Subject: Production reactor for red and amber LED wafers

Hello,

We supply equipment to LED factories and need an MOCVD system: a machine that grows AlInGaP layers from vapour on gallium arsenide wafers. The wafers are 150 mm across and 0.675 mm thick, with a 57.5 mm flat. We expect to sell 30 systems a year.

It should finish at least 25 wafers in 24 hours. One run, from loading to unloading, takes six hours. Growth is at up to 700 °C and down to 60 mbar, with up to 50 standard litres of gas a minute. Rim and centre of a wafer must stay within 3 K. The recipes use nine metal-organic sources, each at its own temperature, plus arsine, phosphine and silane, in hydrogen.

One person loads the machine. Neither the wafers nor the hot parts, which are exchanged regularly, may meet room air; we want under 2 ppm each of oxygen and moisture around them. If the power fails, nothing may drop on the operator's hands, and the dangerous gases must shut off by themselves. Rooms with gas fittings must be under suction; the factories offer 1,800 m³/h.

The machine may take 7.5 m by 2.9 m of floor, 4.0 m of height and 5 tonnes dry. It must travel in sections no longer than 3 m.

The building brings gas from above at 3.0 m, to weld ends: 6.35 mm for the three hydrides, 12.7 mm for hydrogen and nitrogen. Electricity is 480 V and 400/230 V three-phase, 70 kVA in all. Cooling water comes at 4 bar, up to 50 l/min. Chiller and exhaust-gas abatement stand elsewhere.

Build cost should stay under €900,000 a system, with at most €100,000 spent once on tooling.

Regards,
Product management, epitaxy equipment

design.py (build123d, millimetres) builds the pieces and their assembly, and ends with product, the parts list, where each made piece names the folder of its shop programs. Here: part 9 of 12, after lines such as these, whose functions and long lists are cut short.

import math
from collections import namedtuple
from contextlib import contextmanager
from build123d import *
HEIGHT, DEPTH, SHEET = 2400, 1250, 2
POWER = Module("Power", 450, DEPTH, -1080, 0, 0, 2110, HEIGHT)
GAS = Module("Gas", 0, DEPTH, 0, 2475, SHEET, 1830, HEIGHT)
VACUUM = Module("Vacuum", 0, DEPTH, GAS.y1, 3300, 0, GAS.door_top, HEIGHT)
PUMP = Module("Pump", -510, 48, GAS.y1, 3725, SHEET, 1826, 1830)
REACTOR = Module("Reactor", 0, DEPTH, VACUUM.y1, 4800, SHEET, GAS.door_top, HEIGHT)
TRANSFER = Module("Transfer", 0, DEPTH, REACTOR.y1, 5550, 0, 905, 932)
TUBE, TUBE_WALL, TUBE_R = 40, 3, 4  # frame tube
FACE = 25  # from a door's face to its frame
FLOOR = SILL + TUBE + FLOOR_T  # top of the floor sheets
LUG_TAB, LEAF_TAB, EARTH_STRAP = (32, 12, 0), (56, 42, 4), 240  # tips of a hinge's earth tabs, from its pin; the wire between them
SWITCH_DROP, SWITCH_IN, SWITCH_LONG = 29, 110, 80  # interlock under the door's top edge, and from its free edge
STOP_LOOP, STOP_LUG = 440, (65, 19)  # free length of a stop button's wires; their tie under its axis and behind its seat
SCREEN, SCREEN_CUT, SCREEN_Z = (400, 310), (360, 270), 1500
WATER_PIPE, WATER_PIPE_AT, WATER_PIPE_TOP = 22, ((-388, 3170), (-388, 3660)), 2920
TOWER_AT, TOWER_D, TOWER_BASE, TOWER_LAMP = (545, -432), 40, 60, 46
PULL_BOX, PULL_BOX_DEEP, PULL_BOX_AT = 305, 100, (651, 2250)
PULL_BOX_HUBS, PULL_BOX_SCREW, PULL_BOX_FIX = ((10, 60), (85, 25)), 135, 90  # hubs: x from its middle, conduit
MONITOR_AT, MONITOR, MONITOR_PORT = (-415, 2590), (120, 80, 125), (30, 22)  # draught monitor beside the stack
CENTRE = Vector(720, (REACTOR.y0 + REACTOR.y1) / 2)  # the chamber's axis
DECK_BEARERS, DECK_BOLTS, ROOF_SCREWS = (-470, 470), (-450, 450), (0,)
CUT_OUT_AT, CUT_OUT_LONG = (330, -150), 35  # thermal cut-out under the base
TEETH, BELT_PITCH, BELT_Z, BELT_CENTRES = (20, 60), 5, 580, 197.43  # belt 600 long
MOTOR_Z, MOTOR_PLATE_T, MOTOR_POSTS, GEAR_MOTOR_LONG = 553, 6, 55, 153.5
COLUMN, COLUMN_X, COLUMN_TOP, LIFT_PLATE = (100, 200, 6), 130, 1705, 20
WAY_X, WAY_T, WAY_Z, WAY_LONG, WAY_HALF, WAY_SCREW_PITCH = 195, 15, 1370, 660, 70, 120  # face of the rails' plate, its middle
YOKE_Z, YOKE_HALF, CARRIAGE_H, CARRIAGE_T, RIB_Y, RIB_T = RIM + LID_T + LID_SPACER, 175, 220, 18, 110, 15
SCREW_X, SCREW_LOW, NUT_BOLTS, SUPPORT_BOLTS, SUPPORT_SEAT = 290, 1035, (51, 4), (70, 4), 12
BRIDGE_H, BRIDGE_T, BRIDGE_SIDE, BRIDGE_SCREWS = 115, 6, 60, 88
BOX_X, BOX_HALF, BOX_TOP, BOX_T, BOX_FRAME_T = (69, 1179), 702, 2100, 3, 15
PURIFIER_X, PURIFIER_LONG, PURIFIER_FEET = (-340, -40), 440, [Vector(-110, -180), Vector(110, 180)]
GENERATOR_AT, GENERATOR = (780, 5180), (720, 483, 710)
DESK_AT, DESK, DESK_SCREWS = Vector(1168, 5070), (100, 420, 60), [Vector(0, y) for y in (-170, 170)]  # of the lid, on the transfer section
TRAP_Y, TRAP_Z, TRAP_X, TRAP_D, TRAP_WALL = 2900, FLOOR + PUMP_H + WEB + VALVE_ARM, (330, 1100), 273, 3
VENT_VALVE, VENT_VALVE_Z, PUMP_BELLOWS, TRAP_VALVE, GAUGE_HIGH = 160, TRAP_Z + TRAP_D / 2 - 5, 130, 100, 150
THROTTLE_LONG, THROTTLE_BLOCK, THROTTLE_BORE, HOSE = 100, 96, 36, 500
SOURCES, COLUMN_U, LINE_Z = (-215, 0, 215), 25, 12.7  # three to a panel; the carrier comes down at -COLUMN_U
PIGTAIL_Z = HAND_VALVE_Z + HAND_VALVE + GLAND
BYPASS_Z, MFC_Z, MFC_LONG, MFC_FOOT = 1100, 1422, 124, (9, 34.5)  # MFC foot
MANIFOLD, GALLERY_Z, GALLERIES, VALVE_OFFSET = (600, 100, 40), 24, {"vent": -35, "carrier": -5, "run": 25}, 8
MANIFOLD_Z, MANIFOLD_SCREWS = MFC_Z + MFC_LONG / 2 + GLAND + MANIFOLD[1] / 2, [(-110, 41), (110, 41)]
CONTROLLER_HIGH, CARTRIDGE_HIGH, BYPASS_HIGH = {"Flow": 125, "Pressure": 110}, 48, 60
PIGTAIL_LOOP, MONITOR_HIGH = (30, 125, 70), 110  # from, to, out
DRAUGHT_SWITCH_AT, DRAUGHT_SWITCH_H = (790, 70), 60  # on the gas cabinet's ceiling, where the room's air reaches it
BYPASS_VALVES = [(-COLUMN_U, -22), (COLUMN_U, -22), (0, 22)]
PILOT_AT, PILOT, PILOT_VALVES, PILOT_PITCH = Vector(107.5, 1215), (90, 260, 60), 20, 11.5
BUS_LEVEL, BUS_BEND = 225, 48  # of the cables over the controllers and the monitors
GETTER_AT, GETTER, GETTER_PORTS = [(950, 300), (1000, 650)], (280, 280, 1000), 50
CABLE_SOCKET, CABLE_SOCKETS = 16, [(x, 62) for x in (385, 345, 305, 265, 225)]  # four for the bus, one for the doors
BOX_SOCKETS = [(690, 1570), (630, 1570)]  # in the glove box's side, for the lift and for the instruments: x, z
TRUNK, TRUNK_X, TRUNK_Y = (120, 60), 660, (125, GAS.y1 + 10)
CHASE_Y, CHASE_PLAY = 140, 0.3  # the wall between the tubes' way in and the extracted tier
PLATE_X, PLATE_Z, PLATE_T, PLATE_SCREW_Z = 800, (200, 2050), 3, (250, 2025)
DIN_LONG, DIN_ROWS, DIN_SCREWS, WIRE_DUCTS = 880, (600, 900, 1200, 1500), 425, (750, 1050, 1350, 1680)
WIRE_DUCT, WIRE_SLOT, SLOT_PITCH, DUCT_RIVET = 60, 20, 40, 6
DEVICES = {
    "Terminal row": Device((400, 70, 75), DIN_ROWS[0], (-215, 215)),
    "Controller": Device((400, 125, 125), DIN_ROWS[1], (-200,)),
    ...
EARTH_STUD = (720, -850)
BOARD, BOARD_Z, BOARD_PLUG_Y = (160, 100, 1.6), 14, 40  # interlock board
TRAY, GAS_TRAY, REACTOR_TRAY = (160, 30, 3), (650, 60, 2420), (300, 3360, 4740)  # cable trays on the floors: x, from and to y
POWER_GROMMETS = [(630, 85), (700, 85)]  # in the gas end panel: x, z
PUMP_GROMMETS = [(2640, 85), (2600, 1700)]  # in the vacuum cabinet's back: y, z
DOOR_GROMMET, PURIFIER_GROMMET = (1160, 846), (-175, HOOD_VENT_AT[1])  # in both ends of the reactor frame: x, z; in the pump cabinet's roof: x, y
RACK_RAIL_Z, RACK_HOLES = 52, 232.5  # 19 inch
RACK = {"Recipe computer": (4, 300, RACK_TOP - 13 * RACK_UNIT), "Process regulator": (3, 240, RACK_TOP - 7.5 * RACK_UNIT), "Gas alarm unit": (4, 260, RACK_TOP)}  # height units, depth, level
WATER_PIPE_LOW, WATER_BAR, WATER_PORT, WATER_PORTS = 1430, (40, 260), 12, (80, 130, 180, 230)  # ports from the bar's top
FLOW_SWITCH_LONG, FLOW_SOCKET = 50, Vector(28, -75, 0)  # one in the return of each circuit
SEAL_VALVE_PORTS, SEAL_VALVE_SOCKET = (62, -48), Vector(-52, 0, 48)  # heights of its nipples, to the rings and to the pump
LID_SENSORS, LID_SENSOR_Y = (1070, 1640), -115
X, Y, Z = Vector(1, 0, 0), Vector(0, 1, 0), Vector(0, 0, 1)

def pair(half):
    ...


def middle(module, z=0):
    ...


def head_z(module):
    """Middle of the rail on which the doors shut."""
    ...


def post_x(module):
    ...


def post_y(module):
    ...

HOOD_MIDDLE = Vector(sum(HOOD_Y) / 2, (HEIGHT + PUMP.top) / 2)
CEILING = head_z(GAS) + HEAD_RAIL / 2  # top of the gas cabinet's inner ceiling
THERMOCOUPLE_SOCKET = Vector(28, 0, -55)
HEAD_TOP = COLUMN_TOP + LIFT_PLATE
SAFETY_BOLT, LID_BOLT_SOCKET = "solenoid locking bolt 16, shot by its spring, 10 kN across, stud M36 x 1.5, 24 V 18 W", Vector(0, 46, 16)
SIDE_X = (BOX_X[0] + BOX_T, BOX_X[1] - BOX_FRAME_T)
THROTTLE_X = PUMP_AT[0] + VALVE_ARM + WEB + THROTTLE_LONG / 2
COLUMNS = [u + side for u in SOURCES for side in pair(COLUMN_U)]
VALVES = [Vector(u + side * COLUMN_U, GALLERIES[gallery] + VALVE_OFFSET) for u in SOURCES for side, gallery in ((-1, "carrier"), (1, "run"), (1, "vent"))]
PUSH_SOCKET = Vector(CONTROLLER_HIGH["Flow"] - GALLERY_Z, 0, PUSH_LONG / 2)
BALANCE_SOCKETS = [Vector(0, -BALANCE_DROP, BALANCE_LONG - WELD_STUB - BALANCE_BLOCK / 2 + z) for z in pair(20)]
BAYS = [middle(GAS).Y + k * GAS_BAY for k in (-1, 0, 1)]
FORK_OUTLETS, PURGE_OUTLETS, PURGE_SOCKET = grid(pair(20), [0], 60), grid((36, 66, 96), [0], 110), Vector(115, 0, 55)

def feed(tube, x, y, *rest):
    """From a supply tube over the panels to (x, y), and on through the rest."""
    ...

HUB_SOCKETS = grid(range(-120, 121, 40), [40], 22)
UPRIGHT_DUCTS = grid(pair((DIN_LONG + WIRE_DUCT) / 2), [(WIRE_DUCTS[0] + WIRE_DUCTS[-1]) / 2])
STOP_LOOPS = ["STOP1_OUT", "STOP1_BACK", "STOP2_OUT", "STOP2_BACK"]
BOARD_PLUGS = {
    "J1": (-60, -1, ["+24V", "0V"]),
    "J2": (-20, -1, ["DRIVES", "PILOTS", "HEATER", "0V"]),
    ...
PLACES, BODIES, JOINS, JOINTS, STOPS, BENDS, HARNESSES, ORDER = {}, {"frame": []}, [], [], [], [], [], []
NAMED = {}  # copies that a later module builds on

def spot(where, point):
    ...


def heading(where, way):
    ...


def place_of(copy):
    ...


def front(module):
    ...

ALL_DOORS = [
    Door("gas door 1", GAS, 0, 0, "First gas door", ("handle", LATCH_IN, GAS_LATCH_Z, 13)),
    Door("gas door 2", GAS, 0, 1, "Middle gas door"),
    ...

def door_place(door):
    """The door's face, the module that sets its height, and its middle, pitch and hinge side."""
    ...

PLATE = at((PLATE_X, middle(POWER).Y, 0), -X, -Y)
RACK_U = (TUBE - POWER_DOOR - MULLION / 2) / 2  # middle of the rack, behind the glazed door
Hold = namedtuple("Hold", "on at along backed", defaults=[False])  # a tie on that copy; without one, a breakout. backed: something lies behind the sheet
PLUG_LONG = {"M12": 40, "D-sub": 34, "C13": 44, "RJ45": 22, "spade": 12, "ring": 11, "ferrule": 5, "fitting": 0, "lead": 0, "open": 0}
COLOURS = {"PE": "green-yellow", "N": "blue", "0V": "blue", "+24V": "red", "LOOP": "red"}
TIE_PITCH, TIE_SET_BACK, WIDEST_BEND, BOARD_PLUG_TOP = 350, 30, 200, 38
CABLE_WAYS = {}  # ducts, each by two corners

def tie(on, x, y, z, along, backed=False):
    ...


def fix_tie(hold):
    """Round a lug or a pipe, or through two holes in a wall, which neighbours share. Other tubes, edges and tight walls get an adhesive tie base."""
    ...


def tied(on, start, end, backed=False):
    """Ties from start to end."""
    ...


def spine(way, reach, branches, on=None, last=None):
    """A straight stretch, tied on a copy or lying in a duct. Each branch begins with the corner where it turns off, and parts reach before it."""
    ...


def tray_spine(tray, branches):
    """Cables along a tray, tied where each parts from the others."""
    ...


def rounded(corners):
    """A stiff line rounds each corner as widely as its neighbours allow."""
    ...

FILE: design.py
def cable_way(corners):
    """The duct that holds most of a run."""
    points = [a + (b - a).normalized() * k for a, b in zip(corners, corners[1:]) for k in range(0, int((b - a).length), 10)]
    for name, box in CABLE_WAYS.items():
        if sum(all(min(ends) <= value <= max(ends) for value, *ends in zip(point, *box)) for point in points) > max(0.5 * len(points), min(7, 0.7 * len(points))):
            return name


class Loom:
    """A harness: first its ends, then the wires or cables between them, then its way."""

    def __init__(self, name, after, cover=None):
        self.ends, self.holds, self.runs, self.wires, self.cables = {}, {}, [], [], []
        self.cover, self.starts, self.pins = cover, {}, {}
        HARNESSES.append({"name": name, "after": after, "ends": self.ends, "holds": self.holds, "runs": self.runs, "wires": self.wires, "cables": self.cables})

    def end(self, key, entry, nets=()):
        """nets: of a plug, from pin 1 on. Other ends give each wire the next pin."""
        self.ends[key], self.pins[key] = entry, tuple(nets) or []
        self.starts[key] = Vector(entry["at"]) + Vector(entry["out"]) * PLUG_LONG[entry["by"].split()[0]]
        return key

    def pin(self, key, net):
        if isinstance(self.pins[key], tuple):
            pins = [str(k + 1) for k, name in enumerate(self.pins[key]) if name == net]
            cores = [core[1] for cable in self.cables if cable["from"] == key for core in cable["cores"]]
            return next((pin for pin in pins if sum(f"{key}.{pin}" in wire for wire in self.wires) + cores.count(pin) < 2), pins[0])
        self.pins[key].append(net)
        return str(len(self.pins[key]))

    def wire(self, mm2, amps, keys, nets, colour="white"):
        """Each net goes from end to end through the keys."""
        for a, b in zip(keys, keys[1:]):
            self.wires += [[net, f"{a}.{self.pin(a, net)}", f"{b}.{self.pin(b, net)}", f"{mm2} mm2 {COLOURS.get(net, colour)}", amps * (net != "PE")] for net in nets]

    def cable(self, kind, amps, a, b, nets):
        colours = iter(("brown", "black", "grey"))
        self.cables.append({"kind": kind, "from": a, "to": b,
                            "cores": [[net, self.pin(a, net), self.pin(b, net), COLOURS.get(net) or next(colours), amps * (net not in ("PE", "BUS_A", "BUS_B"))] for net in nets]})

    def lead(self, start, *stops):
        points, length = [], None
        for stop in stops:
            if isinstance(stop, list):
                for branch in stop:
                    self.lead(start, *branch)
            elif isinstance(stop, int):
                length = stop
            elif isinstance(stop, (Hold, str)):
                key = stop if isinstance(stop, str) else self.hold(stop)
                self.run(start, length, points, key)
                start, points, length = key, [], None
            else:
                points.append(Vector(stop))

    def hold(self, hold):
        key = f"h{len(self.holds) + 1}"
        self.holds[key], self.starts[key] = {"at": list(hold.at), "along": list(hold.along), **(fix_tie(hold) if hold.on else {})}, hold.at
        return key

    def run(self, a, length, points, b):
        corners = [self.starts[a]] + [point for last, point in zip([self.starts[a], *points], [*points, self.starts[b]]) if (point - last).length > 1]
        dressed = bool(self.wires) and not length
        way = corners if dressed or length else rounded(corners)
        length = length or math.ceil(sum((end - start).length for start, end in zip(way, way[1:])))
        words = {"dressed": dressed, "in": dressed and cable_way(corners), "cover": self.cover}
        self.runs.append({"via": [a, length, *[[round(value, 1) for value in point] for point in way[1:-1]], b], **{word: value for word, value in words.items() if value}})


def line_end(copy, by, point, out, **words):
    return {"on": copy, "by": by, "at": list(Vector(point)), "out": list(out), **words}


def open_end(point, out):
    """The tip of a probe, or the mouth of a hose."""
    return {"by": "open", "at": list(Vector(point)), "out": list(out)}


def lay(name, after, kind, start, way, end, amps=0):
    """One ready-made hose or cable. kind: what it is sold as, and its diameter."""
    loom = Loom(name, after)
    loom.cables.append({"kind": kind[0], "d": kind[1], "from": loom.end("a", start), "to": loom.end("b", end), **({"amps": amps} if amps else {})})
    loom.lead("a", *way, "b")


# ---------------------------------------------------------------- wiring of the power cabinet
WIRED = "Small grommet-6"  # the cabinets are wired before panels and doors go on
PHASES, SUPPLY_24 = ["L1", "L2", "L3"], ["+24V", "0V"]
POWER_LAYER, SIGNAL_LAYER = 22, 48  # over the mounting plate
BACK_TIES = (230, 500, 670, 805, 1110, 1415, 1745)  # levels between its devices and ducts
LAN, BUS = ("Cat6", 6), ("grey 5x0.34 screened bus cable", 7)
BATHS, GETTERS, SCROLLS = ([f"{name}{k + 1}" for k in range(count)] for name, count in (("BATH", 9), ("GETTER", 2), ("SCROLL", 2)))
HEAT_IN, HEAT_ON, HEAT_OUT, PUMP_IN, PUMP_OUT = ([f"{name}_{phase}" for phase in PHASES] for name in ("480", "HEAT", "GEN", "FUSED", "PUMP"))


def on_plate(u, z, w):
    return spot(PLATE, (u, z, w))


def back_ties(x, y, low, high):
    return [tie("Mounting plate-1", x, y, z, Z) for z in BACK_TIES if low < z < high]


def rack_end(piece, by, u, z=None):
    deep, level = RACK[piece][1:]
    return line_end(f"{piece}-1", by, spot(front(POWER), (RACK_U + u, z or level, RACK_RAIL_Z + deep)), -X, after=f"{piece}-1")


class PlateLoom(Loom):
    """Single wires in one layer of the ducts."""

    def __init__(self, name, layer, cover=None):
        super().__init__(name, WIRED, cover)
        self.layer, self.taps = layer, {}

    def terminal(self, key, copy, edge, u, pitch=5):
        """edge: 1 on top of the device, -1 under it."""
        device = DEVICES[copy.split("-")[0]]
        z = device.z + edge * device.size[1] / 2
        self.tap(key, edge, u, z)
        return self.end(key, line_end(copy, "ferrule", on_plate(u, z, self.layer), Z * edge, row=list(-Y), pitch=pitch))

    def plug(self, ref):
        carrier, (x, edge, nets) = DEVICES["Board carrier"], BOARD_PLUGS[ref]
        u, z = carrier.us[0] + x, carrier.z + edge * BOARD_PLUG_Y
        self.ends[ref], self.pins[ref], self.starts[ref] = {"board": "Interlock board-1", "ref": ref}, tuple(nets), on_plate(u, z, BOARD_PLUG_TOP)
        return self.tap(ref, edge, u, z, on_plate(u, z, self.layer))

    def tap(self, key, edge, u, z, *corners):
        duct = min(WIRE_DUCTS, key=lambda level: abs(level - z - 90 * edge))
        self.taps.setdefault(duct, []).append([on_plate(u, duct, self.layer), *corners, key])
        return self.taps[duct][-1]

    def comb(self, side, *onward):
        """Up the upright duct of that side, and from it along the others."""
        u = UPRIGHT_DUCTS[side > 0].X
        return spine(Z, 28, [[on_plate(u, z, self.layer), *spine(Y * side, 22, taps)] for z, taps in self.taps.items()] + list(onward))


def find_cable_ways():
    half = WIRE_DUCT / 2
    for k, z in enumerate(WIRE_DUCTS):
        CABLE_WAYS[f"Wire duct-{k + 1}"] = (on_plate(-DIN_LONG / 2, z - half, 0), on_plate(DIN_LONG / 2, z + half, WIRE_DUCT))
    for k, (u, _, _) in enumerate(UPRIGHT_DUCTS):
        CABLE_WAYS[f"Upright duct-{k + 1}"] = (on_plate(u - half, WIRE_DUCTS[0] - half, 0), on_plate(u + half, WIRE_DUCTS[-1] + half, WIRE_DUCT))


def wire_feeders():
    """From the pull box, where the building's wires are spliced on, to the main breakers."""
    y, z = POWER.y0 - SHEET - PULL_BOX_DEEP / 2, PULL_BOX_AT[1]
    top = z + PULL_BOX / 2 - 10
    feeders = (("480 V feeder", 16, 53, HEAT_IN, ["PE"], 320), ("400 V feeder", 6, 22, [f"400_{phase}" for phase in PHASES], ["N", "PE"], 280))
    for k, (name, mm2, amps, phases, returns, earth_u) in enumerate(feeders):
        loom, x, u = PlateLoom(name, SIGNAL_LAYER, "sleeve"), PULL_BOX_AT[0] + PULL_BOX_HUBS[k][0], DEVICES["Main breaker"].us[k]
        loom.ends["site"], loom.pins["site"], loom.starts["site"] = open_end((x, y, top), -Z), [], Vector(x, y, top)
        loom.wire(mm2, amps, ["site", loom.terminal("breaker", f"Main breaker-{k + 1}", 1, u, 25)], phases, "black")
        loom.wire(mm2, amps, ["site", loom.terminal("earth", "Earth block-1", 1, earth_u, 12)], returns)
        hole = PULL_BOX_AT[0] - 15 + 35 * k
        breaker, earth = on_plate(u, z - 120, SIGNAL_LAYER), on_plate(earth_u, 1985, 5.5)
        loom.lead("site", (x, y, z + 110), (hole, y, z + 50), (hole, y, z), Hold(None, Vector(hole, y + 160, z), Y),
                  [[(hole, breaker.Y, z), breaker, "breaker"],
                   [(hole, y + 200, z), earth + Z * 50, *tied("Mounting plate-1", earth, earth - Z * 170), earth - Z * 190, on_plate(earth_u, 1730, SIGNAL_LAYER), "earth"]])


def wire_heater():
    """Straight down the plate, apart from the other wires."""
    u = DEVICES["Main breaker"].us[0]
    for name, upper, lower, lane, nets in (("Heater line", "Main breaker-1", "Heater contactor-1", u, HEAT_ON), ("Heater load", "Heater contactor-1", "Terminal row-2", u, HEAT_OUT)):
        loom = PlateLoom(name, SIGNAL_LAYER)
        loom.wire(16, 53, [loom.terminal("a", upper, -1, lane, 12), loom.terminal("b", lower, 1, lane, 12)], nets, "black")
        loom.lead("a", "b")


def wire_power():
    loom = PlateLoom("Power wiring", POWER_LAYER)
    for key, copy, edge, u in (("main", "Main breaker-2", -1, 200), ("servo", "Servo drive-1", -1, 0), ("earth", "Earth block-1", -1, 280),
                               ("triple in", "Circuit breakers-1", 1, 200), ("triple out", "Circuit breakers-1", -1, 120),
                               ("single in", "Circuit breakers-1", 1, 0), ("single out", "Circuit breakers-1", -1, -80),
                               ("mains in", "Load contactor-3", 1, 80), ("mains out", "Load contactor-3", -1, 80),
                               ("pump in", "Load contactor-1", 1, 160), ("pump out", "Load contactor-1", -1, 160),
                               ("scroll in", "Load contactor-2", 1, 240), ("scroll out", "Load contactor-2", -1, 240),
                               ("lock in", "Load contactor-4", 1, 0), ("lock out", "Load contactor-4", -1, 0),
                               ("supply 1", "Control supply-1", 1, 160), ("supply 2", "Control supply-2", 1, 240),
                               ("loads", "Terminal row-2", 1, 80), ("pumps", "Terminal row-2", 1, 200), ("returns", "Terminal row-2", 1, 320)):
        loom.terminal(key, copy, edge, u, 8 if key in ("main", "returns") else 5)
    loom.end("stud", line_end("Stud M5x50-1", "ring M5", (*EARTH_STUD, FLOOR), -Y, row=list(Z)))
    loom.wire(10, 22, ["main", "triple in"], PHASES, "black")
    loom.wire(6, 13, ["triple in", "mains in"], PHASES, "black")
    loom.wire(6, 13, ["mains out", "single in"], [f"SWITCHED_{phase}" for phase in PHASES], "black")
    loom.wire(1.5, 4, ["single out", "loads"], BATHS + GETTERS + ["PURIFIER"], "black")
    loom.wire(1.5, 1.2, ["triple out", "loads"], ["COMPUTER", "ALARM"], "black")
    loom.wire(1.5, 3, ["triple out", "servo"], ["SERVO"], "black")
    loom.wire(1.5, 3, ["earth", "servo"], ["N", "PE"])
    for name, amps, fused, switched in (("pump", 4, PUMP_IN, PUMP_OUT), *[(key, 2, [f"FUSED_{net}"], [net]) for key, net in zip(("scroll", "lock"), SCROLLS)]):
        loom.wire(1.5, amps, ["triple out", f"{name} in"], fused, "black")
        loom.wire(1.5, amps, [f"{name} out", "pumps"], switched, "black")
    for k in (1, 2):
        loom.wire(1.5, 2.5, ["triple out", f"supply {k}"], [f"SUPPLY{k}"], "black")
    loom.wire(1.5, 2.5, ["earth", "supply 2", "supply 1"], ["N", "PE"])
    loom.wire(16, 15, ["earth", "returns"], ["N", "PE"])
    loom.wire(10, 0, ["returns", "stud"], ["PE"])
    foot = on_plate(UPRIGHT_DUCTS[1].X, FLOOR + 4, 3.5)
    loom.lead("stud", (EARTH_STUD[0], foot.Y, foot.Z), foot, *tied("Mounting plate-1", foot + Z * 200, foot + Z * 540), foot + Z * 570,
              on_plate(UPRIGHT_DUCTS[1].X, 680, POWER_LAYER), *loom.comb(1))

def earth_power_doors():
    """A strap across each lower hinge."""
    for door in [door for door in ALL_DOORS if door.module is POWER]:
        loom, side = Loom(f"Earth of {door.name}", f"@{door.name}"), door_place(door)[-1]
        corners = []
        for key, (x, y, z), way in (("lugs", LUG_TAB, 1), ("leaves", LEAF_TAB, -side)):
            copy = NAMED[door.name, key][0]
            out = heading(place_of(copy), X * way)
            loom.end(key, line_end(copy, "spade 6.3", spot(place_of(copy), (way * x, y, z)), out, row=list(Z)))
            corners.append(loom.starts[key] + out * 90 + heading(door_place(door)[0], Z) * 10)
        loom.wires.append(["PE", "lugs.1", "leaves.1", "4 mm2 flex green-yellow"])
        loom.lead("lugs", EARTH_STRAP, corners[0] - Z * 10, corners[1] + Z * 10, "leaves")


def door_chain(loom, root, names, first, last):
    """The doors' switches in series. Gives, for each, the last stop of its branch."""
    nets, turns = [first, *[f"{last}_{k + 1}" for k in range(len(names) - 1)], last], {}
    for name, before, behind in zip(names, nets, nets[1:]):
        copy, where = NAMED[name, "switch"]
        loom.end(name, line_end(copy, "M12 4", spot(where, Z * SWITCH_LONG), heading(where, Z)), ("LOOP", before, "0V", behind))
        turns[name] = spot(where, Z * (SWITCH_LONG + PLUG_LONG["M12"] + 15))
    loom.wire(0.34, 0.5, [root, *names], ["LOOP", "0V"])
    for a, b, net in zip([root, *names], [*names, root], nets):
        loom.wire(0.34, 0.1, [a, b], [net])
    return turns


def door_branches(turns, names, x, z):
    """From a loom that runs along the row at x and z."""
    return [[Vector(x, turns[name].Y, z), (turns[name].X, turns[name].Y, z), turns[name], name] for name in names]


def door_names(module, face):
    return [door.name for door in ALL_DOORS if door.module is module and door.face == face]


def wire_controls():
    loom = PlateLoom("Control wiring", SIGNAL_LAYER)
    for key, copy, edge, u in (("supply 1", "Control supply-1", -1, 200), ("supply 2", "Control supply-2", -1, 280),
                               ("fuses in", "Terminal row-1", 1, -280), ("fuses", "Terminal row-1", 1, -200),
                               ("plc", "Controller-1", -1, -360), ("outputs", "Controller-1", 1, -320), ("inputs", "Controller-1", 1, -80), ("relay", "Safety relay-1", 1, 80),
                               ("pump", "Load contactor-1", -1, 160), ("scroll", "Load contactor-2", -1, 240), ("heater", "Heater contactor-1", -1, 360), ("mains", "Load contactor-3", -1, 80), ("lock", "Load contactor-4", -1, 0),
                               ("spindle", "Motor drive-1", -1, -320), ("throttle", "Motor drive-2", -1, -400), ("lift", "Servo drive-1", -1, 0), ("hub", "Bus hub-1", -1, -240)):
        loom.terminal(key, copy, edge, u)
    for ref in ("J1", "J2", "J3", "J4", "J5", "J7"):
        loom.plug(ref)
    loom.end("regulator", rack_end("Process regulator", "ferrule", -150))
    loom.end("alarm", rack_end("Gas alarm unit", "ferrule", -150))
    loom.end("tower", line_end("Tower base-1", "lead", (*TOWER_AT, HEIGHT - 12), -Z))
    loom.end("gas cabinet", line_end("Bulkhead socket-5", "M12 8", (*CABLE_SOCKETS[4], CEILING + 14), Z), BOARD_PLUGS["J7"][2])
    for key in ("supply 1", "supply 2"):
        loom.wire(6, 14, [key, "fuses in"], SUPPLY_24)
    for key, mm2, amps in (("plc", 0.75, 2), ("relay", 0.75, 0.2), ("J1", 1.5, 4), ("spindle", 1.5, 3), ("throttle", 0.75, 2), ("lift", 0.75, 0.8), ("hub", 2.5, 6), ("regulator", 2.5, 6)):
        loom.wire(mm2, amps, ["fuses", key], SUPPLY_24)
    loom.wire(0.5, 0.1, ["J2", "spindle", "throttle", "lift"], ["DRIVES"], "orange")
    loom.wire(0.75, 1.5, ["J2", "hub"], ["PILOTS"], "orange")
    loom.wire(0.75, 0.5, ["J2", "heater"], ["HEATER", "0V"], "orange")
    for ref, key in (("J3", "inputs"), ("J4", "relay"), ("J7", "gas cabinet")):
        loom.wire(0.34, 0.5 if ref == "J7" else 0.1, [ref, key], BOARD_PLUGS[ref][2])
    loom.wire(0.34, 0.1, ["relay", "alarm"], ["LOOP"])
    loom.wire(0.34, 0.1, ["alarm", "J5"], ["GAS"])
    loom.wire(0.5, 0.4, ["outputs", "relay", "alarm"], ["STOP"], "orange")  # feeds the outputs for the pumps, and the alarm's second contact
    loom.wire(0.5, 0.2, ["alarm", "mains"], ["MAINS_ON"], "orange")
    loom.wire(0.5, 0.2, ["fuses", "mains"], ["0V"])
    for ends, net in ((["relay", "heater"], "MIRROR_OUT"), (["heater", "mains"], "MIRROR_1"), (["mains", "relay"], "MIRROR_BACK")):
        loom.wire(0.34, 0.1, ends, [net])
    loom.wire(0.34, 0.1, ["outputs", "relay"], ["DESK_STOP1", "DESK_STOP2"], "yellow")
    for key, nets in (("pump", ["PUMP_ON", "0V"]), ("scroll", ["SCROLL_ON", "0V"]), ("lock", ["LOCK_PUMP_ON", "0V"]), ("tower", ["RED", "AMBER", "GREEN", "BLUE", "0V"]),
                      ("spindle", ["SPINDLE_SET"]), ("throttle", ["THROTTLE_SET"]), ("lift", ["LID_OPEN", "LID_SHUT"])):
        loom.wire(0.34, 0.2, ["outputs", key], nets)
    service, operator = door_names(POWER, 0), door_names(POWER, 1)
    turns = door_chain(loom, "J5", service + operator, "LOOP", "POWER_DOORS")

    plate, cross, rail_z = "Mounting plate-1", NAMED["Power", "crosses"][1][1], head_z(POWER)
    (x, y, _), back, lane, face_y = on_plate(UPRIGHT_DUCTS[0].X, 0, SIGNAL_LAYER), PLATE_X + PLATE_T + 4, loom.starts["regulator"].Y, POWER.y1 - TUBE - 4
    near, far, top = post_x(POWER)[0] + TUBE / 2 + 4, post_x(POWER)[1] - TUBE / 2 - 3, Vector(PLATE_X - 6, face_y, rail_z)
    socket = Vector(*CABLE_SOCKETS[4], CEILING + 110)
    overhead = [Vector(x, y, 1740), (top.X, top.Y, 1790), *tied(plate, top - Z * 280, top - Z * 110, True), [
        [top - Z * 80, (740, top.Y, rail_z - 80), (740, 4, rail_z - 80), (740, 4, rail_z), tie(cross, 700, 4, rail_z, -X),
         tie(NAMED["Power", "posts"][1][0], post_x(POWER)[0], 4, rail_z, -X), (POWER.x0, 4, rail_z), socket + (0, -42, 30), socket, "gas cabinet"],
        [top, tie(cross, 650, top.Y, rail_z, -X), (near, top.Y, rail_z), *spine(-Y, 20, door_branches(turns, service, near, rail_z)
         + [[Vector(near, -330, rail_z), (near, -330, 2280), (*TOWER_AT, 2330), "tower"]], "Power head rail-1")],
        [top, tie(cross, 1000, top.Y, rail_z, X), (far, top.Y, rail_z), *spine(-Y, 20, door_branches(turns, operator, far, rail_z), "Power head rail-2", Vector(far, 0, rail_z))],
        [top - Z * 40, (top.X, lane, rail_z - 40), (back + 20, lane, rail_z - 40), (back, lane, rail_z - 90), *back_ties(back, lane, 1400, rail_z)[::-1], (back, lane, RACK["Gas alarm unit"][2]), "alarm"]]]
    loom.lead("regulator", (back, lane, RACK["Process regulator"][2]), *back_ties(back, lane, 0, 950)[::-1], (back, lane, 170), (PLATE_X - 4, y, 170),
              *tied(plate, (PLATE_X - 4, y, 230), (PLATE_X - 4, y, 590)), (PLATE_X - 4, y, 620), (x, y, 680), *loom.comb(-1, overhead))
    next(run for run in loom.runs if run["via"][-1] == "gas cabinet")["cover"] = "grey sleeve"  # it lies in the open


def wire_rack():
    plate, face, back, under = "Mounting plate-1", PLATE_X - 3.5, PLATE_X + PLATE_T + 3.5, PLATE_Z[0] - 90

    def round_the_foot(y0, y1, top):
        """Under the plate, and up its back."""
        return [tie(plate, face, y0, 230, -Z), (face, y0, under), (back, y1, under), *back_ties(back, y1, 0, top), (back, y1, top)]

    for piece, net, amps, u, across_ in (("Recipe computer", "COMPUTER", 1.2, 25, 120), ("Gas alarm unit", "ALARM", 0.3, 45, 170)):
        loom = PlateLoom(f"{piece} mains", POWER_LAYER)
        loom.cable("3x1.5 cable", amps, loom.terminal("a", "Terminal row-2", -1, u), loom.end("b", rack_end(piece, "C13", across_)), [net, "N", "PE"])
        loom.lead("a", *round_the_foot(loom.starts["a"].Y, loom.starts["b"].Y, RACK[piece][2]), "b")
    size, z, (u,) = DEVICES["Controller"]
    down, up = (line_end("Controller-1", "RJ45", on_plate(u - size[0] / 2, z + rise, 80), Y) for rise in pair(20))
    edge, hub = on_plate(-510, 0, 0).Y, on_plate(-400, DEVICES["Bus hub"].z - 30, 30)
    first, second, third = (rack_end("Recipe computer", "RJ45", across_) for across_ in (-100, -40, 40))
    lay("Hub link", WIRED, LAN, up, [(PLATE_X - 80, edge, z + 20), *tied(plate, (face, edge, z + 250), (face, edge, 1700), True), (face, edge, 1760), hub - Z * 90], line_end("Bus hub-1", "RJ45", hub, -Z))
    lay("Controller link", WIRED, LAN, down, [(PLATE_X - 80, edge, z - 20), tie(plate, face, edge, z - 250, -Z, True), (face, edge, z - 350), (face, -95, 330),
                                              *round_the_foot(-95, first["at"][1], first["at"][2])], first)
    regulator = rack_end("Process regulator", "RJ45", -40)
    lay("Regulator link", WIRED, LAN, second, [(back + 10, *end["at"][1:]) for end in (second, regulator)], regulator)
    (_, y, z), level = third["at"], 990
    screen = spot(PLACES["Touch panel"][0], (140, -SCREEN_CUT[1] / 2 + 0.5, 35))
    lay("Screen link", WIRED, LAN, third, [(back + 10, y, z), (back + 20, y, level), *tied(plate, (back, -560, level), (back, -900, level)), (back, -1020, level), (1200, -1037, level),
                                           tie(NAMED["Power", "posts"][0][1], 1200, -1037, level + 70, Z), 350], line_end("Touch panel-1", "RJ45", screen, -Z, after="@screen door"))


def wire_floor():
    """From the terminals along the floor of the whole row."""
    lane, outer, tray, low = POWER_GROMMETS[0][0], POWER_GROMMETS[1][0], FLOOR + TRAY[2], FLOOR + 9

    def into_gas_cabinet(loom, x, r):
        _, y, _ = loom.starts["terminals"]
        return [tie("Mounting plate-1", PLATE_X - r, y, 300, -Z), (PLATE_X - r, y, FLOOR + r + 60), (x, y + 200, FLOOR + r), tie("Power floor-1", x, -300, FLOOR + r, Y), (x, -40, POWER_GROMMETS[0][1]), (x, 20, POWER_GROMMETS[0][1])]

    loom = PlateLoom("Floor cables", POWER_LAYER, "ties")
    loom.terminal("terminals", "Terminal row-2", -1, 180)

    def feed(net, amps, copy, point, out, by="C13"):
        loom.cable("3x1.5 cable", amps, "terminals", loom.end(net, line_end(copy, by, point, out, keyed="label")), [net, "N", "PE"])
        return net

    def rising(x, keys, onward=0):
        """The bundle thins with each cable that leaves it."""
        stands = sorted(((loom.starts[key], key) for key in keys), key=lambda stand: -stand[0].Y)
        return [[Vector(x, plug.Y, tray + max(4.4 * math.sqrt(onward + k + 1), 7.2 * bool(k))), (x, plug.Y, plug.Z), key] for k, (plug, key) in enumerate(stands)]

    loads = [feed(net, 2.6, f"Bath-{k + 1}", spot(where, (90, 60, 200)), X) for k, (net, where) in enumerate(zip(BATHS, PLACES["Bath"]))]
    loads += [feed(net, 3, f"Getter purifier-{k + 1}", spot(where, (-GETTER[0] / 2, 80 - 135 * k, 200)), -X) for k, (net, where) in enumerate(zip(GETTERS, PLACES["Getter purifier"]))]
    scrolls = [feed(net, 1.5, f"Scroll pump-{k + 1}", spot(where, (-215, 0, 170)), -X) for k, (net, where) in enumerate(zip(SCROLLS, PLACES["Scroll pump"]))]
    feed("PURIFIER", 4, "Box purifier-1", (PURIFIER_GROMMET[0], HOOD_MIDDLE.X - PURIFIER_LONG / 2, PUMP.top + 130), -Y, "ferrule")
    loom.cable("4x1.5 cable", 4, "terminals", loom.end("pump", line_end("Process pump-1", "ferrule", spot(PLACES["Process pump"][0], (-310, -50, 120)), -Y, row=list(X), pitch=6)), PUMP_OUT + ["PE"])
    (y, z), (upper_y, upper_z), wall, x = *PUMP_GROMMETS, FACE + 4, REACTOR_TRAY[0] - 55
    rail = Vector(post_x(PUMP)[1] - TUBE / 2 - 4, 0, head_z(PUMP) - 20)
    onward = [Vector(lane, GAS_TRAY[2] - 20, tray + 9), (lane, y, low), tie("Vacuum floor-1", 450, y, low, -X), [
        [tie("Vacuum floor-1", 200, y, FLOOR + 4, -X), (FACE, y, z), (loom.starts["pump"].X, y, z + 40), "pump"],
        [(250, y - 40, low), (wall, y - 30, 200), *tied("Vacuum back-1", (wall, y - 30, 400), (wall, y - 30, upper_z - 250)), (wall + 70, upper_y, upper_z - 10), (-70, upper_y, upper_z - 10),
         *tied("Pump head rail-2", rail + Y * 2850, rail + Y * 3200), (rail.X, PURIFIER_GROMMET[1], rail.Z - 50), (*PURIFIER_GROMMET, rail.Z - 50), (*PURIFIER_GROMMET, PUMP.top + 130), "PURIFIER"],
        [(x, y, low), *tied("Vacuum floor-1", (x, 2800, low), (x, 3130, low)), *tray_spine("Reactor cable tray-1", rising(x, scrolls))]]]
    loom.lead("terminals", *into_gas_cabinet(loom, lane, 17), *tray_spine("Gas cable tray-1", rising(lane, loads, 4) + [onward]))

    loom, x, r = PlateLoom("Generator cable", POWER_LAYER), REACTOR_TRAY[0] - 20, 10.5
    inlet = loom.end("generator", line_end("Generator-1", "ferrule", spot(PLACES["Generator"][0], (-GENERATOR[0] / 2, -80, 100)), -X, row=list(Y), pitch=12))
    loom.cable("4x16 cable", 53, loom.terminal("terminals", "Terminal row-2", -1, 390, 12), inlet, HEAT_OUT + ["PE"])
    loom.lead("terminals", *into_gas_cabinet(loom, outer, r), *tied("Gas cable tray-1", (outer, 200, tray + r), (outer, GAS_TRAY[2] - 110, tray + r)), (outer, 2680, FLOOR + r),
              tie("Vacuum floor-1", 490, 2680, FLOOR + r, -X), *along_reactor_floor(x, 2680, r, REACTOR_TRAY[2]), (x, loom.starts[inlet].Y, FLOOR + 100), inlet)


def along_reactor_floor(x, y, r, end):
    """From a corner on the vacuum cabinet's floor into the tray."""
    return [(x, y, FLOOR + r), *tied("Vacuum floor-1", (x, 2860, FLOOR + r), (x, 3130, FLOOR + r)),
            *[tie("Reactor cable tray-1", x, at_y, FLOOR + TRAY[2] + r, Y) for at_y in (3470, 3800, 4100, 4400, 4630) if at_y <= end]]


# ---------------------------------------------------------------- interlock looms
def wire_gas_doors():
    loom, z, lane, level = Loom("Gas doors", WIRED, "grey sleeve"), head_z(GAS) - 10, post_y(GAS)[0] + TUBE / 2 + 4, head_z(GAS) + 15
    (x, y), sides = CABLE_SOCKETS[4], [door_names(GAS, face) for face in (0, 1)]
    loom.end("socket", line_end("Bulkhead socket-5", "M12 8", (x, y, CEILING - 24), -Z), BOARD_PLUGS["J7"][2])
    turns = door_chain(loom, "socket", sides[0] + sides[1], "POWER_DOORS", "GAS_DOORS")
    rails, stops, ways = (post_x(GAS)[0] + TUBE / 2 + 3.5, post_x(GAS)[1] - TUBE / 2 - 3.5), [], []
    for k, (names, rail_x) in enumerate(zip(sides, rails)):
        branches = door_branches(turns, names, rail_x, z)
        for name in names[::2]:
            copy, seat = NAMED[name, "stop"]
            tip, behind, lug = (spot(seat, -Z * deep) for deep in (47, 62, STOP_LUG[1] + 3))
            stops.append(loom.end(f"{name} stop", line_end(copy, "ferrule", tip, heading(seat, -Z), after=f"@{name}")))
            hook = Vector(rail_x, tip.Y + math.copysign(40, middle(GAS).Y - tip.Y), z)
            branches.append([hook, Hold(f"Gas head rail-{k + 1}", hook - Z * 22, -Z), STOP_LOOP, hook - Z * 230, (tip + lug) / 2 - Z * 200, Hold(copy, lug - Z * STOP_LUG[0], Z),
                             lug - Z * 35, behind - Z * 35, behind, stops[-1]])
        ways.append([(rail_x, lane, level), (rail_x, lane, z), *spine(Y, 20, branches, f"Gas head rail-{k + 1}", Vector(rail_x, CHASE_Y, z))])
    for out, back in (STOP_LOOPS[:2], STOP_LOOPS[2:]):
        for k, ends in enumerate(zip(["socket", *stops], [*stops, "socket"])):
            loom.wire(0.34, 0.1, ends, [out if k == 0 else back if k == len(stops) else f"{back}_{k}"], "yellow")
    cross = NAMED["Gas", "crosses"][0][1]
    loom.lead("socket", (x, y, z - 50), (x, lane, z - 50), Hold(None, Vector(x, lane, z), Z),
              [[(x, lane, level), tie(cross, x - 60, lane, level, -X), *ways[0]], [(x, lane, level), *tied(cross, (830, lane, level), (1100, lane, level)), *ways[1]]])


def wire_far_doors():
    """To the gas cabinet's draught switch, and through the trunk to the doors, the draught monitor, the flow switches, the thermal cut-out and the thermocouple beyond the gas cabinet."""
    loom, wall, z = PlateLoom("Far doors", SIGNAL_LAYER, "grey sleeve"), GAS.y1 + 4, 1760
    corner, *tap = loom.plug("J6")
    pumps, bases = door_names(PUMP, 0), door_names(REACTOR, 1)
    turns = door_chain(loom, "J6", [*pumps, "vacuum door", *bases[::-1], "base door 3"], "GAS_DOORS", "DOORS")
    loom.end("draught", line_end("Draught monitor-1", "lead", (*MONITOR_AT, PUMP.top), -Z))
    loom.end("suction", line_end("Draught switch-1", "M12 4", (*DRAUGHT_SWITCH_AT, CEILING + DRAUGHT_SWITCH_H), Z), ("LOOP", None, None, "DRAUGHT_1"))
    waters = ["LOOP", *[f"WATER_{k + 1}" for k in range(len(WATER_PORTS))]]
    flows = [loom.end(f"flow {k + 1}", line_end(f"Flow switch-{k + 1}", "M12 4", spot(where, FLOW_SOCKET), -Y), ("LOOP", waters[k], "0V", waters[k + 1])) for k, where in enumerate(PLACES["Flow switch"])]
    loom.end("cut-out", line_end("Thermal cut out-1", "M12 4", spot(PLACES["Thermal cut out"][0], Z * CUT_OUT_LONG), -Z), (None, waters[-1], None, "BASE_COOL"))
    loom.end("couple", line_end("Thermocouple-1", "M12 5", spot(PLACES["Thermocouple"][0], THERMOCOUPLE_SOCKET), X), ("LOOP", "BASE_COOL", "0V", "WATER", "HOT_ZONE"))
    loom.terminal("input", "Controller-1", 1, -360)
    loom.wire(0.34, 0.4, ["J6", "draught", *flows], ["LOOP", "0V"])
    loom.wire(0.34, 0.1, ["base door 3", "couple"], ["LOOP", "0V"])
    for ends, net in ((["draught", "suction"], "LOOP"), (["suction", "draught"], "DRAUGHT_1"), (["draught", "J6"], "DRAUGHT"), *zip(zip(flows, [*flows[1:], "cut-out"]), waters[1:]),
                      (["cut-out", "couple"], "BASE_COOL"), (["couple", "J6"], "WATER"), (["couple", "input"], "HOT_ZONE")):
        loom.wire(0.34, 0.1, ends, [net])

    lane, riser, (y, hole_z) = TRUNK_X + 48, on_plate(UPRIGHT_DUCTS[0].X + 18, corner.Z - 18, SIGNAL_LAYER), PUMP_GROMMETS[1]
    near, near_z, far, far_z, low = post_x(PUMP)[0] + TUBE / 2 + 4, head_z(PUMP) - 20, post_x(GAS)[1] - TUBE / 2 - 3.5, head_z(GAS) + 10, DOOR_GROMMET[1]
    (pipe_x, pipe_y), drop = WATER_PIPE_AT[1], loom.starts[flows[0]].Y - 25
    beside = pipe_y - WATER_PIPE / 2 - 3
    sensors = [[Vector(near, 3300, near_z), *tied("Pump head rail-1", (near, 3340, near_z), (near, 3560, near_z)), (near, beside, near_z), (near, beside, near_z - 50), (pipe_x, beside, near_z - 80), *tied("Water pipe-2", (pipe_x, beside, 1650), (pipe_x, beside, WATER_PIPE_LOW + 50)),
                (pipe_x, beside, WATER_PIPE_LOW + 20), (loom.starts[flows[0]].X, drop, WATER_PIPE_LOW - 10), *spine(-Z, 20, [[loom.starts[key] - Y * 25, key] for key in flows])]]
    first_door, second_door = sorted(door_branches(turns, pumps, near, near_z), key=lambda branch: branch[0].Y)
    onward = [Vector(near, 3030, near_z), tie("Pump head rail-1", near, 3060, near_z, Y), *spine(Y, 20, [second_door, *sensors])]
    pump_side = [(lane, wall, z), *tied("Gas partition-1", (560, wall, z), (160, wall, z)), (100, wall, z), (100, y, hole_z + 12), (-60, y, hole_z + 12), (-60, 2555, PUMP.top - 7),
                 tie("Pump roof-1", -200, 2555, PUMP.top - 7, -X), (near, 2555, PUMP.top - 7), (near, 2555, near_z),
                 *spine(Y, 20, [[Vector(near, MONITOR_AT[1], near_z), (*MONITOR_AT, near_z), "draught"], first_door, onward], "Pump head rail-1", Vector(near, 2555, near_z))]
    x, post_y_ = DOOR_GROMMET[0], post_y(VACUUM)[1]
    last = [Vector(x, 4700, low), (x, 4860, low), *door_branches(turns, ["base door 3"], x, low)[0]]
    plug = loom.starts["cut-out"] - Z * 20
    cut_out = [Vector(x, plug.Y, low), (x, plug.Y, plug.Z), plug, "cut-out"]
    _, head_y, head_z_ = loom.starts["couple"]
    couple = [Vector(x, head_y, low), (x, head_y, head_z_), "couple"]
    below = [Vector(far, post_y_, far_z), *tied(NAMED["Vacuum", "posts"][1][1], (far, post_y_, 1700), (far, post_y_, low + 80), True), (far, post_y_, low + 50), (x, post_y_ - 20, low + 30), (x, post_y_ - 20, low),
             tie("Deck bearer-1", x, CENTRE.Y + DECK_BEARERS[0], low, Y),
             *spine(Y, 20, door_branches(turns, bases, x, low) + [cut_out, couple, [Vector(x, 4400, low), tie("Deck bearer-2", x, CENTRE.Y + DECK_BEARERS[1], low, Y), *last]])]
    operator_side = [(lane, wall, z), *tied("Gas partition-1", (980, wall, z), (1100, wall, z)), (1150, wall, z), (1150, 2540, z), (far, 2540, z), (far, 2540, far_z),
                     *spine(Y, 20, door_branches(turns, ["vacuum door"], far, far_z) + [below], "Vacuum head rail-2", Vector(far, 2300, far_z))]
    before, behind = through_trunk(lane, 4.5)
    over = loom.starts["suction"] + Z * 25
    beyond = [(lane, TRUNK_Y[0], CEILING + 14), behind, (lane, TRUNK_Y[1] + 30, CEILING + 7), (lane, TRUNK_Y[1] + 30, CEILING - 30), (lane, wall, CEILING - 60),
              tie("Gas partition-1", lane, wall, z + 35, -Z), Hold(None, Vector(lane, wall, z + 20), -Z), [pump_side, operator_side]]
    upward = [riser, (riser.X, riser.Y, 1740), (lane, riser.Y, 1790), (lane, riser.Y, CEILING + 7), before, Hold(None, before.at + Y * TIE_SET_BACK, Y),
              [[(lane, over.Y, before.at.Z), (lane + 20, over.Y, over.Z), over, "suction"], beyond]]
    downward = [riser, *[(riser.X, y, WIRE_DUCTS[1] - 18) for y in (riser.Y, loom.starts["input"].Y)], "input"]
    loom.lead(*tap[::-1], corner - Z * 18, Hold(None, riser - Y * 30, Y), [upward, downward])


# ---------------------------------------------------------------- motor and bus cables
SERVO_CABLE, MOTOR_CABLE = ("4x0.75 screened hybrid servo cable", 9), ("8x0.5 screened motor cable", 8)


def through_trunk(x, r):
    return [tie(on, x, y, CEILING + SHEET + r, Y, True) for on, y in (("Gas ceiling-1", GAS.y0 + 15), ("Cable trunk-1", TRUNK_Y[1] - 6))]


def hub_socket(number, by="M12 5"):
    return line_end("Bus hub-1", by, spot(PLACES["Bus hub"][0], HUB_SOCKETS[number]), Z)


def box_socket(number, by, out):
    x, z = BOX_SOCKETS[number]
    return line_end(f"Bulkhead socket-{len(CABLE_SOCKETS) + number + 1}", by, (x, CENTRE.Y - BOX_HALF + 5 + 19 * out.Y, z), out)


def lay_in_trunk(name, kind, lane, start, way, end, amps):
    """Up from a socket on the mounting plate, and through the trunk. way(x, r): how it goes on from there."""
    x, r, (x0, y0, z0) = TRUNK_X + 16 * lane, kind[1] / 2, start["at"]
    level = CEILING + SHEET + r
    arch = [(x0, y0, z0 + 130), (x - 20, y0, z0 + 130), (x - 20, y0, level + 20)] if z0 + 100 > level else [(x0, y0, z0 + 150), (x, y0, level + 20)]
    lay(name, WIRED, kind, start, [*arch, *through_trunk(x, r), *way(x, r)], end, amps)


def down_partition(x, r, low):
    return [(x, TRUNK_Y[1] + 110, CEILING + r), (x, TRUNK_Y[1] + 110, CEILING - 130), *tied("Gas partition-1", (x, GAS.y1 + r, 1450), (x, GAS.y1 + r, low))]


def lay_trunk_cables():
    def to_box(number):
        return lambda x, r: [(x, 2650, CEILING), (BOX_SOCKETS[number][0], 3100, BOX_SOCKETS[number][1])]

    def to_reactor_floor(lane, y, end, *rest):
        return lambda x, r: [*down_partition(x, r, 330), (x, GAS.y1 + r, 200), (x, y, 130), tie("Vacuum floor-1", 480, y, FLOOR + r, -X), *along_reactor_floor(lane, y, r, end), *rest]

    drive, servo = DEVICES["Motor drive"], DEVICES["Servo drive"]
    spindle, throttle = (line_end(f"Motor drive-{k + 1}", "M12 8", on_plate(u, drive.z + drive.size[1] / 2, 72), Z) for k, u in enumerate(drive.us))
    motor, gauge = CENTRE + Vector(BELT_CENTRES, 0, MOTOR_Z - GEAR_MOTOR_LONG), spot(PLACES["Pressure gauge"][0], Z * GAUGE_HIGH)
    generator, lane = spot(PLACES["Generator"][0], (-GENERATOR[0] / 2, -170, 200)), REACTOR_TRAY[0] + 15
    lay_in_trunk("Throttle motor", MOTOR_CABLE, -3, throttle,
                 lambda x, r: [*down_partition(x, r, 1050), (x, GAS.y1 + r, 900), *tied("Gas partition-1", (500, GAS.y1 + r, 900), (250, GAS.y1 + r, 900)), (120, GAS.y1 + r, 900), (120, TRAP_Y, 700)],
                 line_end("Throttle motor case-1", "M12 8", (THROTTLE_X + 28.5, TRAP_Y, TRAP_Z + THROTTLE_BLOCK / 2 + 80), X), 2)
    lay_in_trunk("Box instruments", ("grey 12x0.25 screened cable", 8), -2, hub_socket(4, "M12 12"), to_box(1), box_socket(1, "M12 12", -Y), 1)
    lay_in_trunk("Generator bus", BUS, -1, hub_socket(5), to_reactor_floor(lane, 2715, REACTOR_TRAY[2], (lane, 4880, FLOOR + 20), (lane - 30, generator.Y, generator.Z)),
                 line_end("Generator-1", "M12 5", generator, -X), 0.1)
    lay_in_trunk("Spindle motor", MOTOR_CABLE, 0, spindle,
                 to_reactor_floor(lane + 25, 2745, 3800, (lane + 25, motor.Y, FLOOR + 70), *tied("Reactor floor-1", (620, motor.Y, FLOOR + 4), (780, motor.Y, FLOOR + 4)), (motor.X, motor.Y, FLOOR + 4)),
                 line_end("Gear motor case-1", "M12 8", motor, -Z), 3)
    (first, onward), (second, last) = ([line_end(f"Vent balance-{k + 1}", "M12 5", spot(where, point), -Z) for point in BALANCE_SOCKETS[::1 - 2 * k]] for k, where in enumerate(PLACES["Vent balance"]))
    lay_in_trunk("Balance bus", BUS, 1, hub_socket(6), lambda x, r: [*down_partition(x, r, 1300), (x, GAS.y1 + r, 1170), (*first["at"][:2], 1170)], first, 0.7)
    lay("Balance link", WIRED, BUS, onward, [(*end["at"][:2], 1290) for end in (onward, second)], second, 0.45)
    x, wall = last["at"][0], GAS.y1 + BUS[1] / 2
    lay("Gauge bus", WIRED, BUS, last, [(*last["at"][:2], 1340), (x, wall, 1250), tie("Gas partition-1", x, wall, 1180, -Z), (x, wall, 1050), gauge + Z * 220], line_end("Pressure gauge-1", "M12 5", gauge, Z), 0.2)
    lay_in_trunk("Lift motor feed", SERVO_CABLE, 2, line_end("Servo drive-1", "M12 power", on_plate(-14, servo.z + servo.size[1] / 2, 15), Z), to_box(0), box_socket(0, "M12 power", -Y), 2.8)


def wire_lid_desk():
    """The bus goes on from the generator, under the transfer section's roof."""
    (x, y, _), back, roof_z = DESK_AT, GENERATOR_AT[0] - GENERATOR[0] / 2, TRANSFER.top - SHEET - BUS[1] / 2
    lay("Lid desk bus", "Scroll pump-2", BUS, line_end("Generator-1", "M12 5", (back, y, 700), -X, after="Generator-1"),
        [(back - 120, y, 700), (back - 120, y, roof_z), *tied("Transfer roof-1", (450, y, roof_z), (780, y, roof_z)), (870, y, roof_z), (980, y, 810), (x, y, 810)],
        line_end("Lid desk-1", "M12 5", (x, y, TRANSFER.top - 10), -Z), 0.1)


def wire_glove_box():
    lay("Lift motor lead", "@lift", SERVO_CABLE, box_socket(0, "M12 power", Y), [(BOX_SOCKETS[0][0], 3580, BOX_SOCKETS[0][1]), (SCREW_X, 3800, 2000)],
        line_end("Lift motor case-1", "M12 power", (SCREW_X, CENTRE.Y - 39, HEAD_TOP + BRIDGE_H + 168), -Y), 2.8)
    loom = Loom("Lid instruments", "@carriage")  # laid on the lift while that is on the bench
    top = spot(PLACES["Pyrometer"][0], Z * 130)
    loom.end("socket", box_socket(1, "M12 12", Y), ("+24V", "+24V", "0V", "0V", "0V", "TEMP_P", "TEMP_N", "LID_DOWN", "LID_UP", "LID_FREE", "SEAL_LINK"))
    loom.cable("4x0.25 screened robot cable", 0.15, "socket", loom.end("pyrometer", line_end("Pyrometer-1", "M12 4", top, Z)), ["+24V", "TEMP_P", "0V", "TEMP_N"])
    for k, net in enumerate(("LID_DOWN", "LID_UP")):
        loom.cable("3x0.25 cable", 0.02, "socket", loom.end(net, line_end(f"Lid sensor-{k + 1}", "M12 3", spot(PLACES["Lid sensor"][k], -Z * 15), -X)), [*SUPPLY_24, net])
    loom.cable("2x0.25 cable", 0.75, "socket", loom.end("bolt", line_end("Lid bolt case-1", "M12 3", spot(PLACES["Lid bolt case"][0], LID_BOLT_SOCKET), Z)), ["LID_FREE", "0V"])
    valve = spot(PLACES["Seal valve"][0], SEAL_VALVE_SOCKET)
    loom.cable("3x0.25 cable", 0.2, "socket", loom.end("seal", line_end("Seal valve-1", "M12 3", valve, Z, after="@lift")), [*SUPPLY_24, "SEAL_LINK"])
    (x, z), wall, back, side, rib = BOX_SOCKETS[1], CENTRE.Y - BOX_HALF + BOX_T + 5, SIDE_X[0] + 5, CENTRE.Y - COLUMN[1] / 2 - 3, CENTRE.Y - RIB_Y - RIB_T / 2 - 3
    over = Vector(WAY_X + 30, CENTRE.Y, COLUMN_TOP - 22)  # it crosses the rail, above the carriage's reach
    loom.lead("socket", (x, wall + 130, z), (x, wall + 130, z + 130), (x, wall, 1850), *tied("Box gas side-1", (x - 150, wall, 1850), (180, wall, 1850)), (back, wall, 1850),
              *tied("Box back-1", (back, wall + 100, 1850), (back, 3820, 1850)), (90, side - 10, 1850), tie("Column head-1", 90, side - 10, COLUMN_TOP + 10, -Z), [
                  [(90, side - 12, LID_SENSORS[1]), "LID_UP"],
                  [(90, side - 10, over.Z), (150, side - 45, over.Z), (over.X, side - 45, over.Z), over, (WAY_X + 3, over.Y, 1620), tie("Way plate-1", WAY_X + 3, over.Y, 1570, -Z), "bolt"],
                  [*tied("Column-1", (100, side, 1550), (100, side, 1150)), (100, side, LID_SENSORS[0]), "LID_DOWN"],
                  [(90, side - 10, 1600), (160, side, 1560), tie("Column-1", 160, side, 1480, -Z), 570, (160, rib - 30, 1150), (340, rib - 30, 1150), tie("Yoke rib-1", 340, rib, 1230, Z),
                   (340, rib, 1300), (470, rib, 1300), (520, rib, 1110), tie("Yoke rib-1", 680, rib, 1110, X), (790, rib, 1110), (790, rib, 1300), top + Z * 140, "pyrometer"]])
    loom.lead("socket", (x, wall + 130, z), (x, wall + 130, z - 130), (x, wall - 2, z - 200), *tied("Box gas side-1", (x, wall - 2, z - 260), (x, wall - 2, valve.Z + 220)),
              (x, wall - 2, valve.Z + 170), valve + Z * 90, "seal")
    for entry in (loom.ends["socket"], loom.ends["pyrometer"], *[hold for hold in loom.holds.values() if hold.get("on", "").startswith("Box")]):
        entry["after"] = "@lift"


# ---------------------------------------------------------------- lines of the gas panels
PILOT_HOSE, PILOT_MAIN = ("blue PU hose 4x2.5", 4), ("blue PU hose 6x4", 6)
ISLAND_PORTS = [("M12 5", (-30, PILOT_PITCH * PILOT_VALVES / 2, 48), Y), *[("fitting", (u, PILOT[1] / 2 - 7, PILOT[2] / 2), Z) for u in (17, -3)]]  # bus, gas in, gas on


def island_end(number, by, point, out):
    where = NAMED["gas panels"][number][0]
    return line_end(f"Pilot island-{number + 1}", by, spot(where, PILOT_AT + point), heading(where, out), row=list(Z), pitch=PILOT_PITCH) if out == Z \
        else line_end(f"Pilot island-{number + 1}", by, spot(where, PILOT_AT + point), heading(where, out))


def pilot_port(slot):
    return Vector(0, PILOT_PITCH * (slot - (PILOT_VALVES - 1) / 2), PILOT[2])


def wire_gas_panel(number):
    where, valves, controllers, blocks = NAMED["gas panels"][number]
    out, name = heading(where, Z), f"Gas panel {number + 1}"
    for k, u in enumerate(SOURCES):
        trios = {"source": [(blocks[k], Vector(u, BYPASS_Z, LINE_Z + BYPASS_HIGH) + point) for point in BYPASS_VALVES],
                 "manifold": [(valves[n], VALVES[n] + (0, MANIFOLD_Z, MANIFOLD[2] + CARTRIDGE_HIGH)) for n in range(3 * k, 3 * k + 3)]}
        for row, (kind, trio) in enumerate(trios.items()):
            loom, start = Loom(f"{name} {kind} pilots {k + 1}", WIRED), pilot_port(9 * row + 3 * k + 1)
            loom.end("island", island_end(number, "fitting", start, Z))
            keys = [loom.end(f"valve {n + 1}", line_end(copy, "fitting", spot(where, point), out)) for n, (copy, point) in enumerate(trio)]
            loom.cables += [{"kind": PILOT_HOSE[0], "d": PILOT_HOSE[1], "from": "island", "to": key} for key in keys]
            fork = spot(where, sum((point for _, point in trio), Vector()) / 3 + Z * 70)
            loom.lead("island", loom.starts["island"] + out * (130 + 60 * row), fork + out * (50 + 30 * row), Hold(None, fork, -out),
                      [[fork - out * 20, loom.starts[key] + out * 20, key] for key in keys])

def wire_controllers(number):
    """The bus runs from the island through each controller of a panel, and in a second chain from the island through its concentration monitors."""
    where, _, controllers, _ = NAMED["gas panels"][number]
    loom, out, along, panel = Loom(f"Gas panel {number + 1} controllers", WIRED), heading(where, Z), heading(where, X), f"Gas panel-{number + 1}"
    nets, side, y, flat = ("+24V", "BUS_A", "0V", "BUS_B"), COLUMNS[-1] + 90, PILOT_AT.Y - PILOT[1] / 2 - 100, 2.5

    def row(units, by, height, level, **words):
        """Up from the panel's edge, and along over the plugs. units: copy, its place across the panel and its height."""
        branches = [[spot(where, (u, height, level)), loom.end(copy, line_end(copy, by, spot(where, (u, height, high)), out, **words), nets)] for copy, u, high in units[::-1]]
        return [spot(where, (side, height, flat)), spot(where, (side, height, level)), *spine(-along, BUS_BEND, branches)]

    loom.end("island", island_end(number, "M12 4", (0, -PILOT[1] / 2, 15), -Y), nets)
    ways = [[spot(where, (side, y, flat)), *tied(panel, spot(where, (side, y + 170, flat)), spot(where, (side, MFC_Z - 80, flat))),
             *row([(copy, u, CONTROLLER_HIGH[copy.split()[0]] + 6) for copy, u in zip(controllers, COLUMNS)], "D-sub 9", MFC_Z, BUS_LEVEL, row=list(Z))]]
    chains = [controllers]
    if where.position.Y == BAYS[0]:
        chains.append([f"Concentration monitor-{k + 1}" for k in range(len(SOURCES))])
        ways.append([spot(where, (side, y, flat)), Hold(panel, spot(where, (side, y - 80, flat)), -Z),
                     *row([(copy, u + COLUMN_U, LINE_Z + MONITOR_HIGH) for copy, u in zip(chains[1], SOURCES)], "M12 4", PIGTAIL_Z + sum(PIGTAIL_LOOP[:2]) / 2 + 25, BUS_LEVEL)])
    for chain in chains:
        for a, b in zip(["island", *chain[::-1]], chain[::-1]):
            loom.cable("4x0.25 screened cable", 1, a, b, nets)
    loom.lead("island", spot(where, (PILOT_AT.X, y, 15)), *[Hold(on, spot(where, (side - back, y, flat)), along) for on, back in ((panel, 80), (None, 45))[:len(ways)]], ways)


def wire_push_controllers():
    """Each takes the bus from the controller next to it, and so does the purge controller."""
    for name, copy, point, number, column, way in (("Push controller bus 1", "Push controller-1", PUSH_SOCKET, 2, -1, -Y), ("Push controller bus 2", "Push controller-2", PUSH_SOCKET, 3, 0, -Y),
                                                   ("Purge controller bus", "Purge controller-1", PURGE_SOCKET, 3, -1, Y)):
        where, _, controllers, _ = NAMED["gas panels"][number]
        out, socket = heading(where, Z), spot(place_of(copy), point)
        start = spot(where, (COLUMNS[column], MFC_Z + 28, 80)) + way * 13.5
        corner = start + way * 110
        lay(name, WIRED, ("4x0.25 screened cable", 5), line_end(controllers[column], "M12 4", start, way), [corner, corner + out * 150, socket + out * 105],
            line_end(copy, "M12 4", socket, out), 0.5)
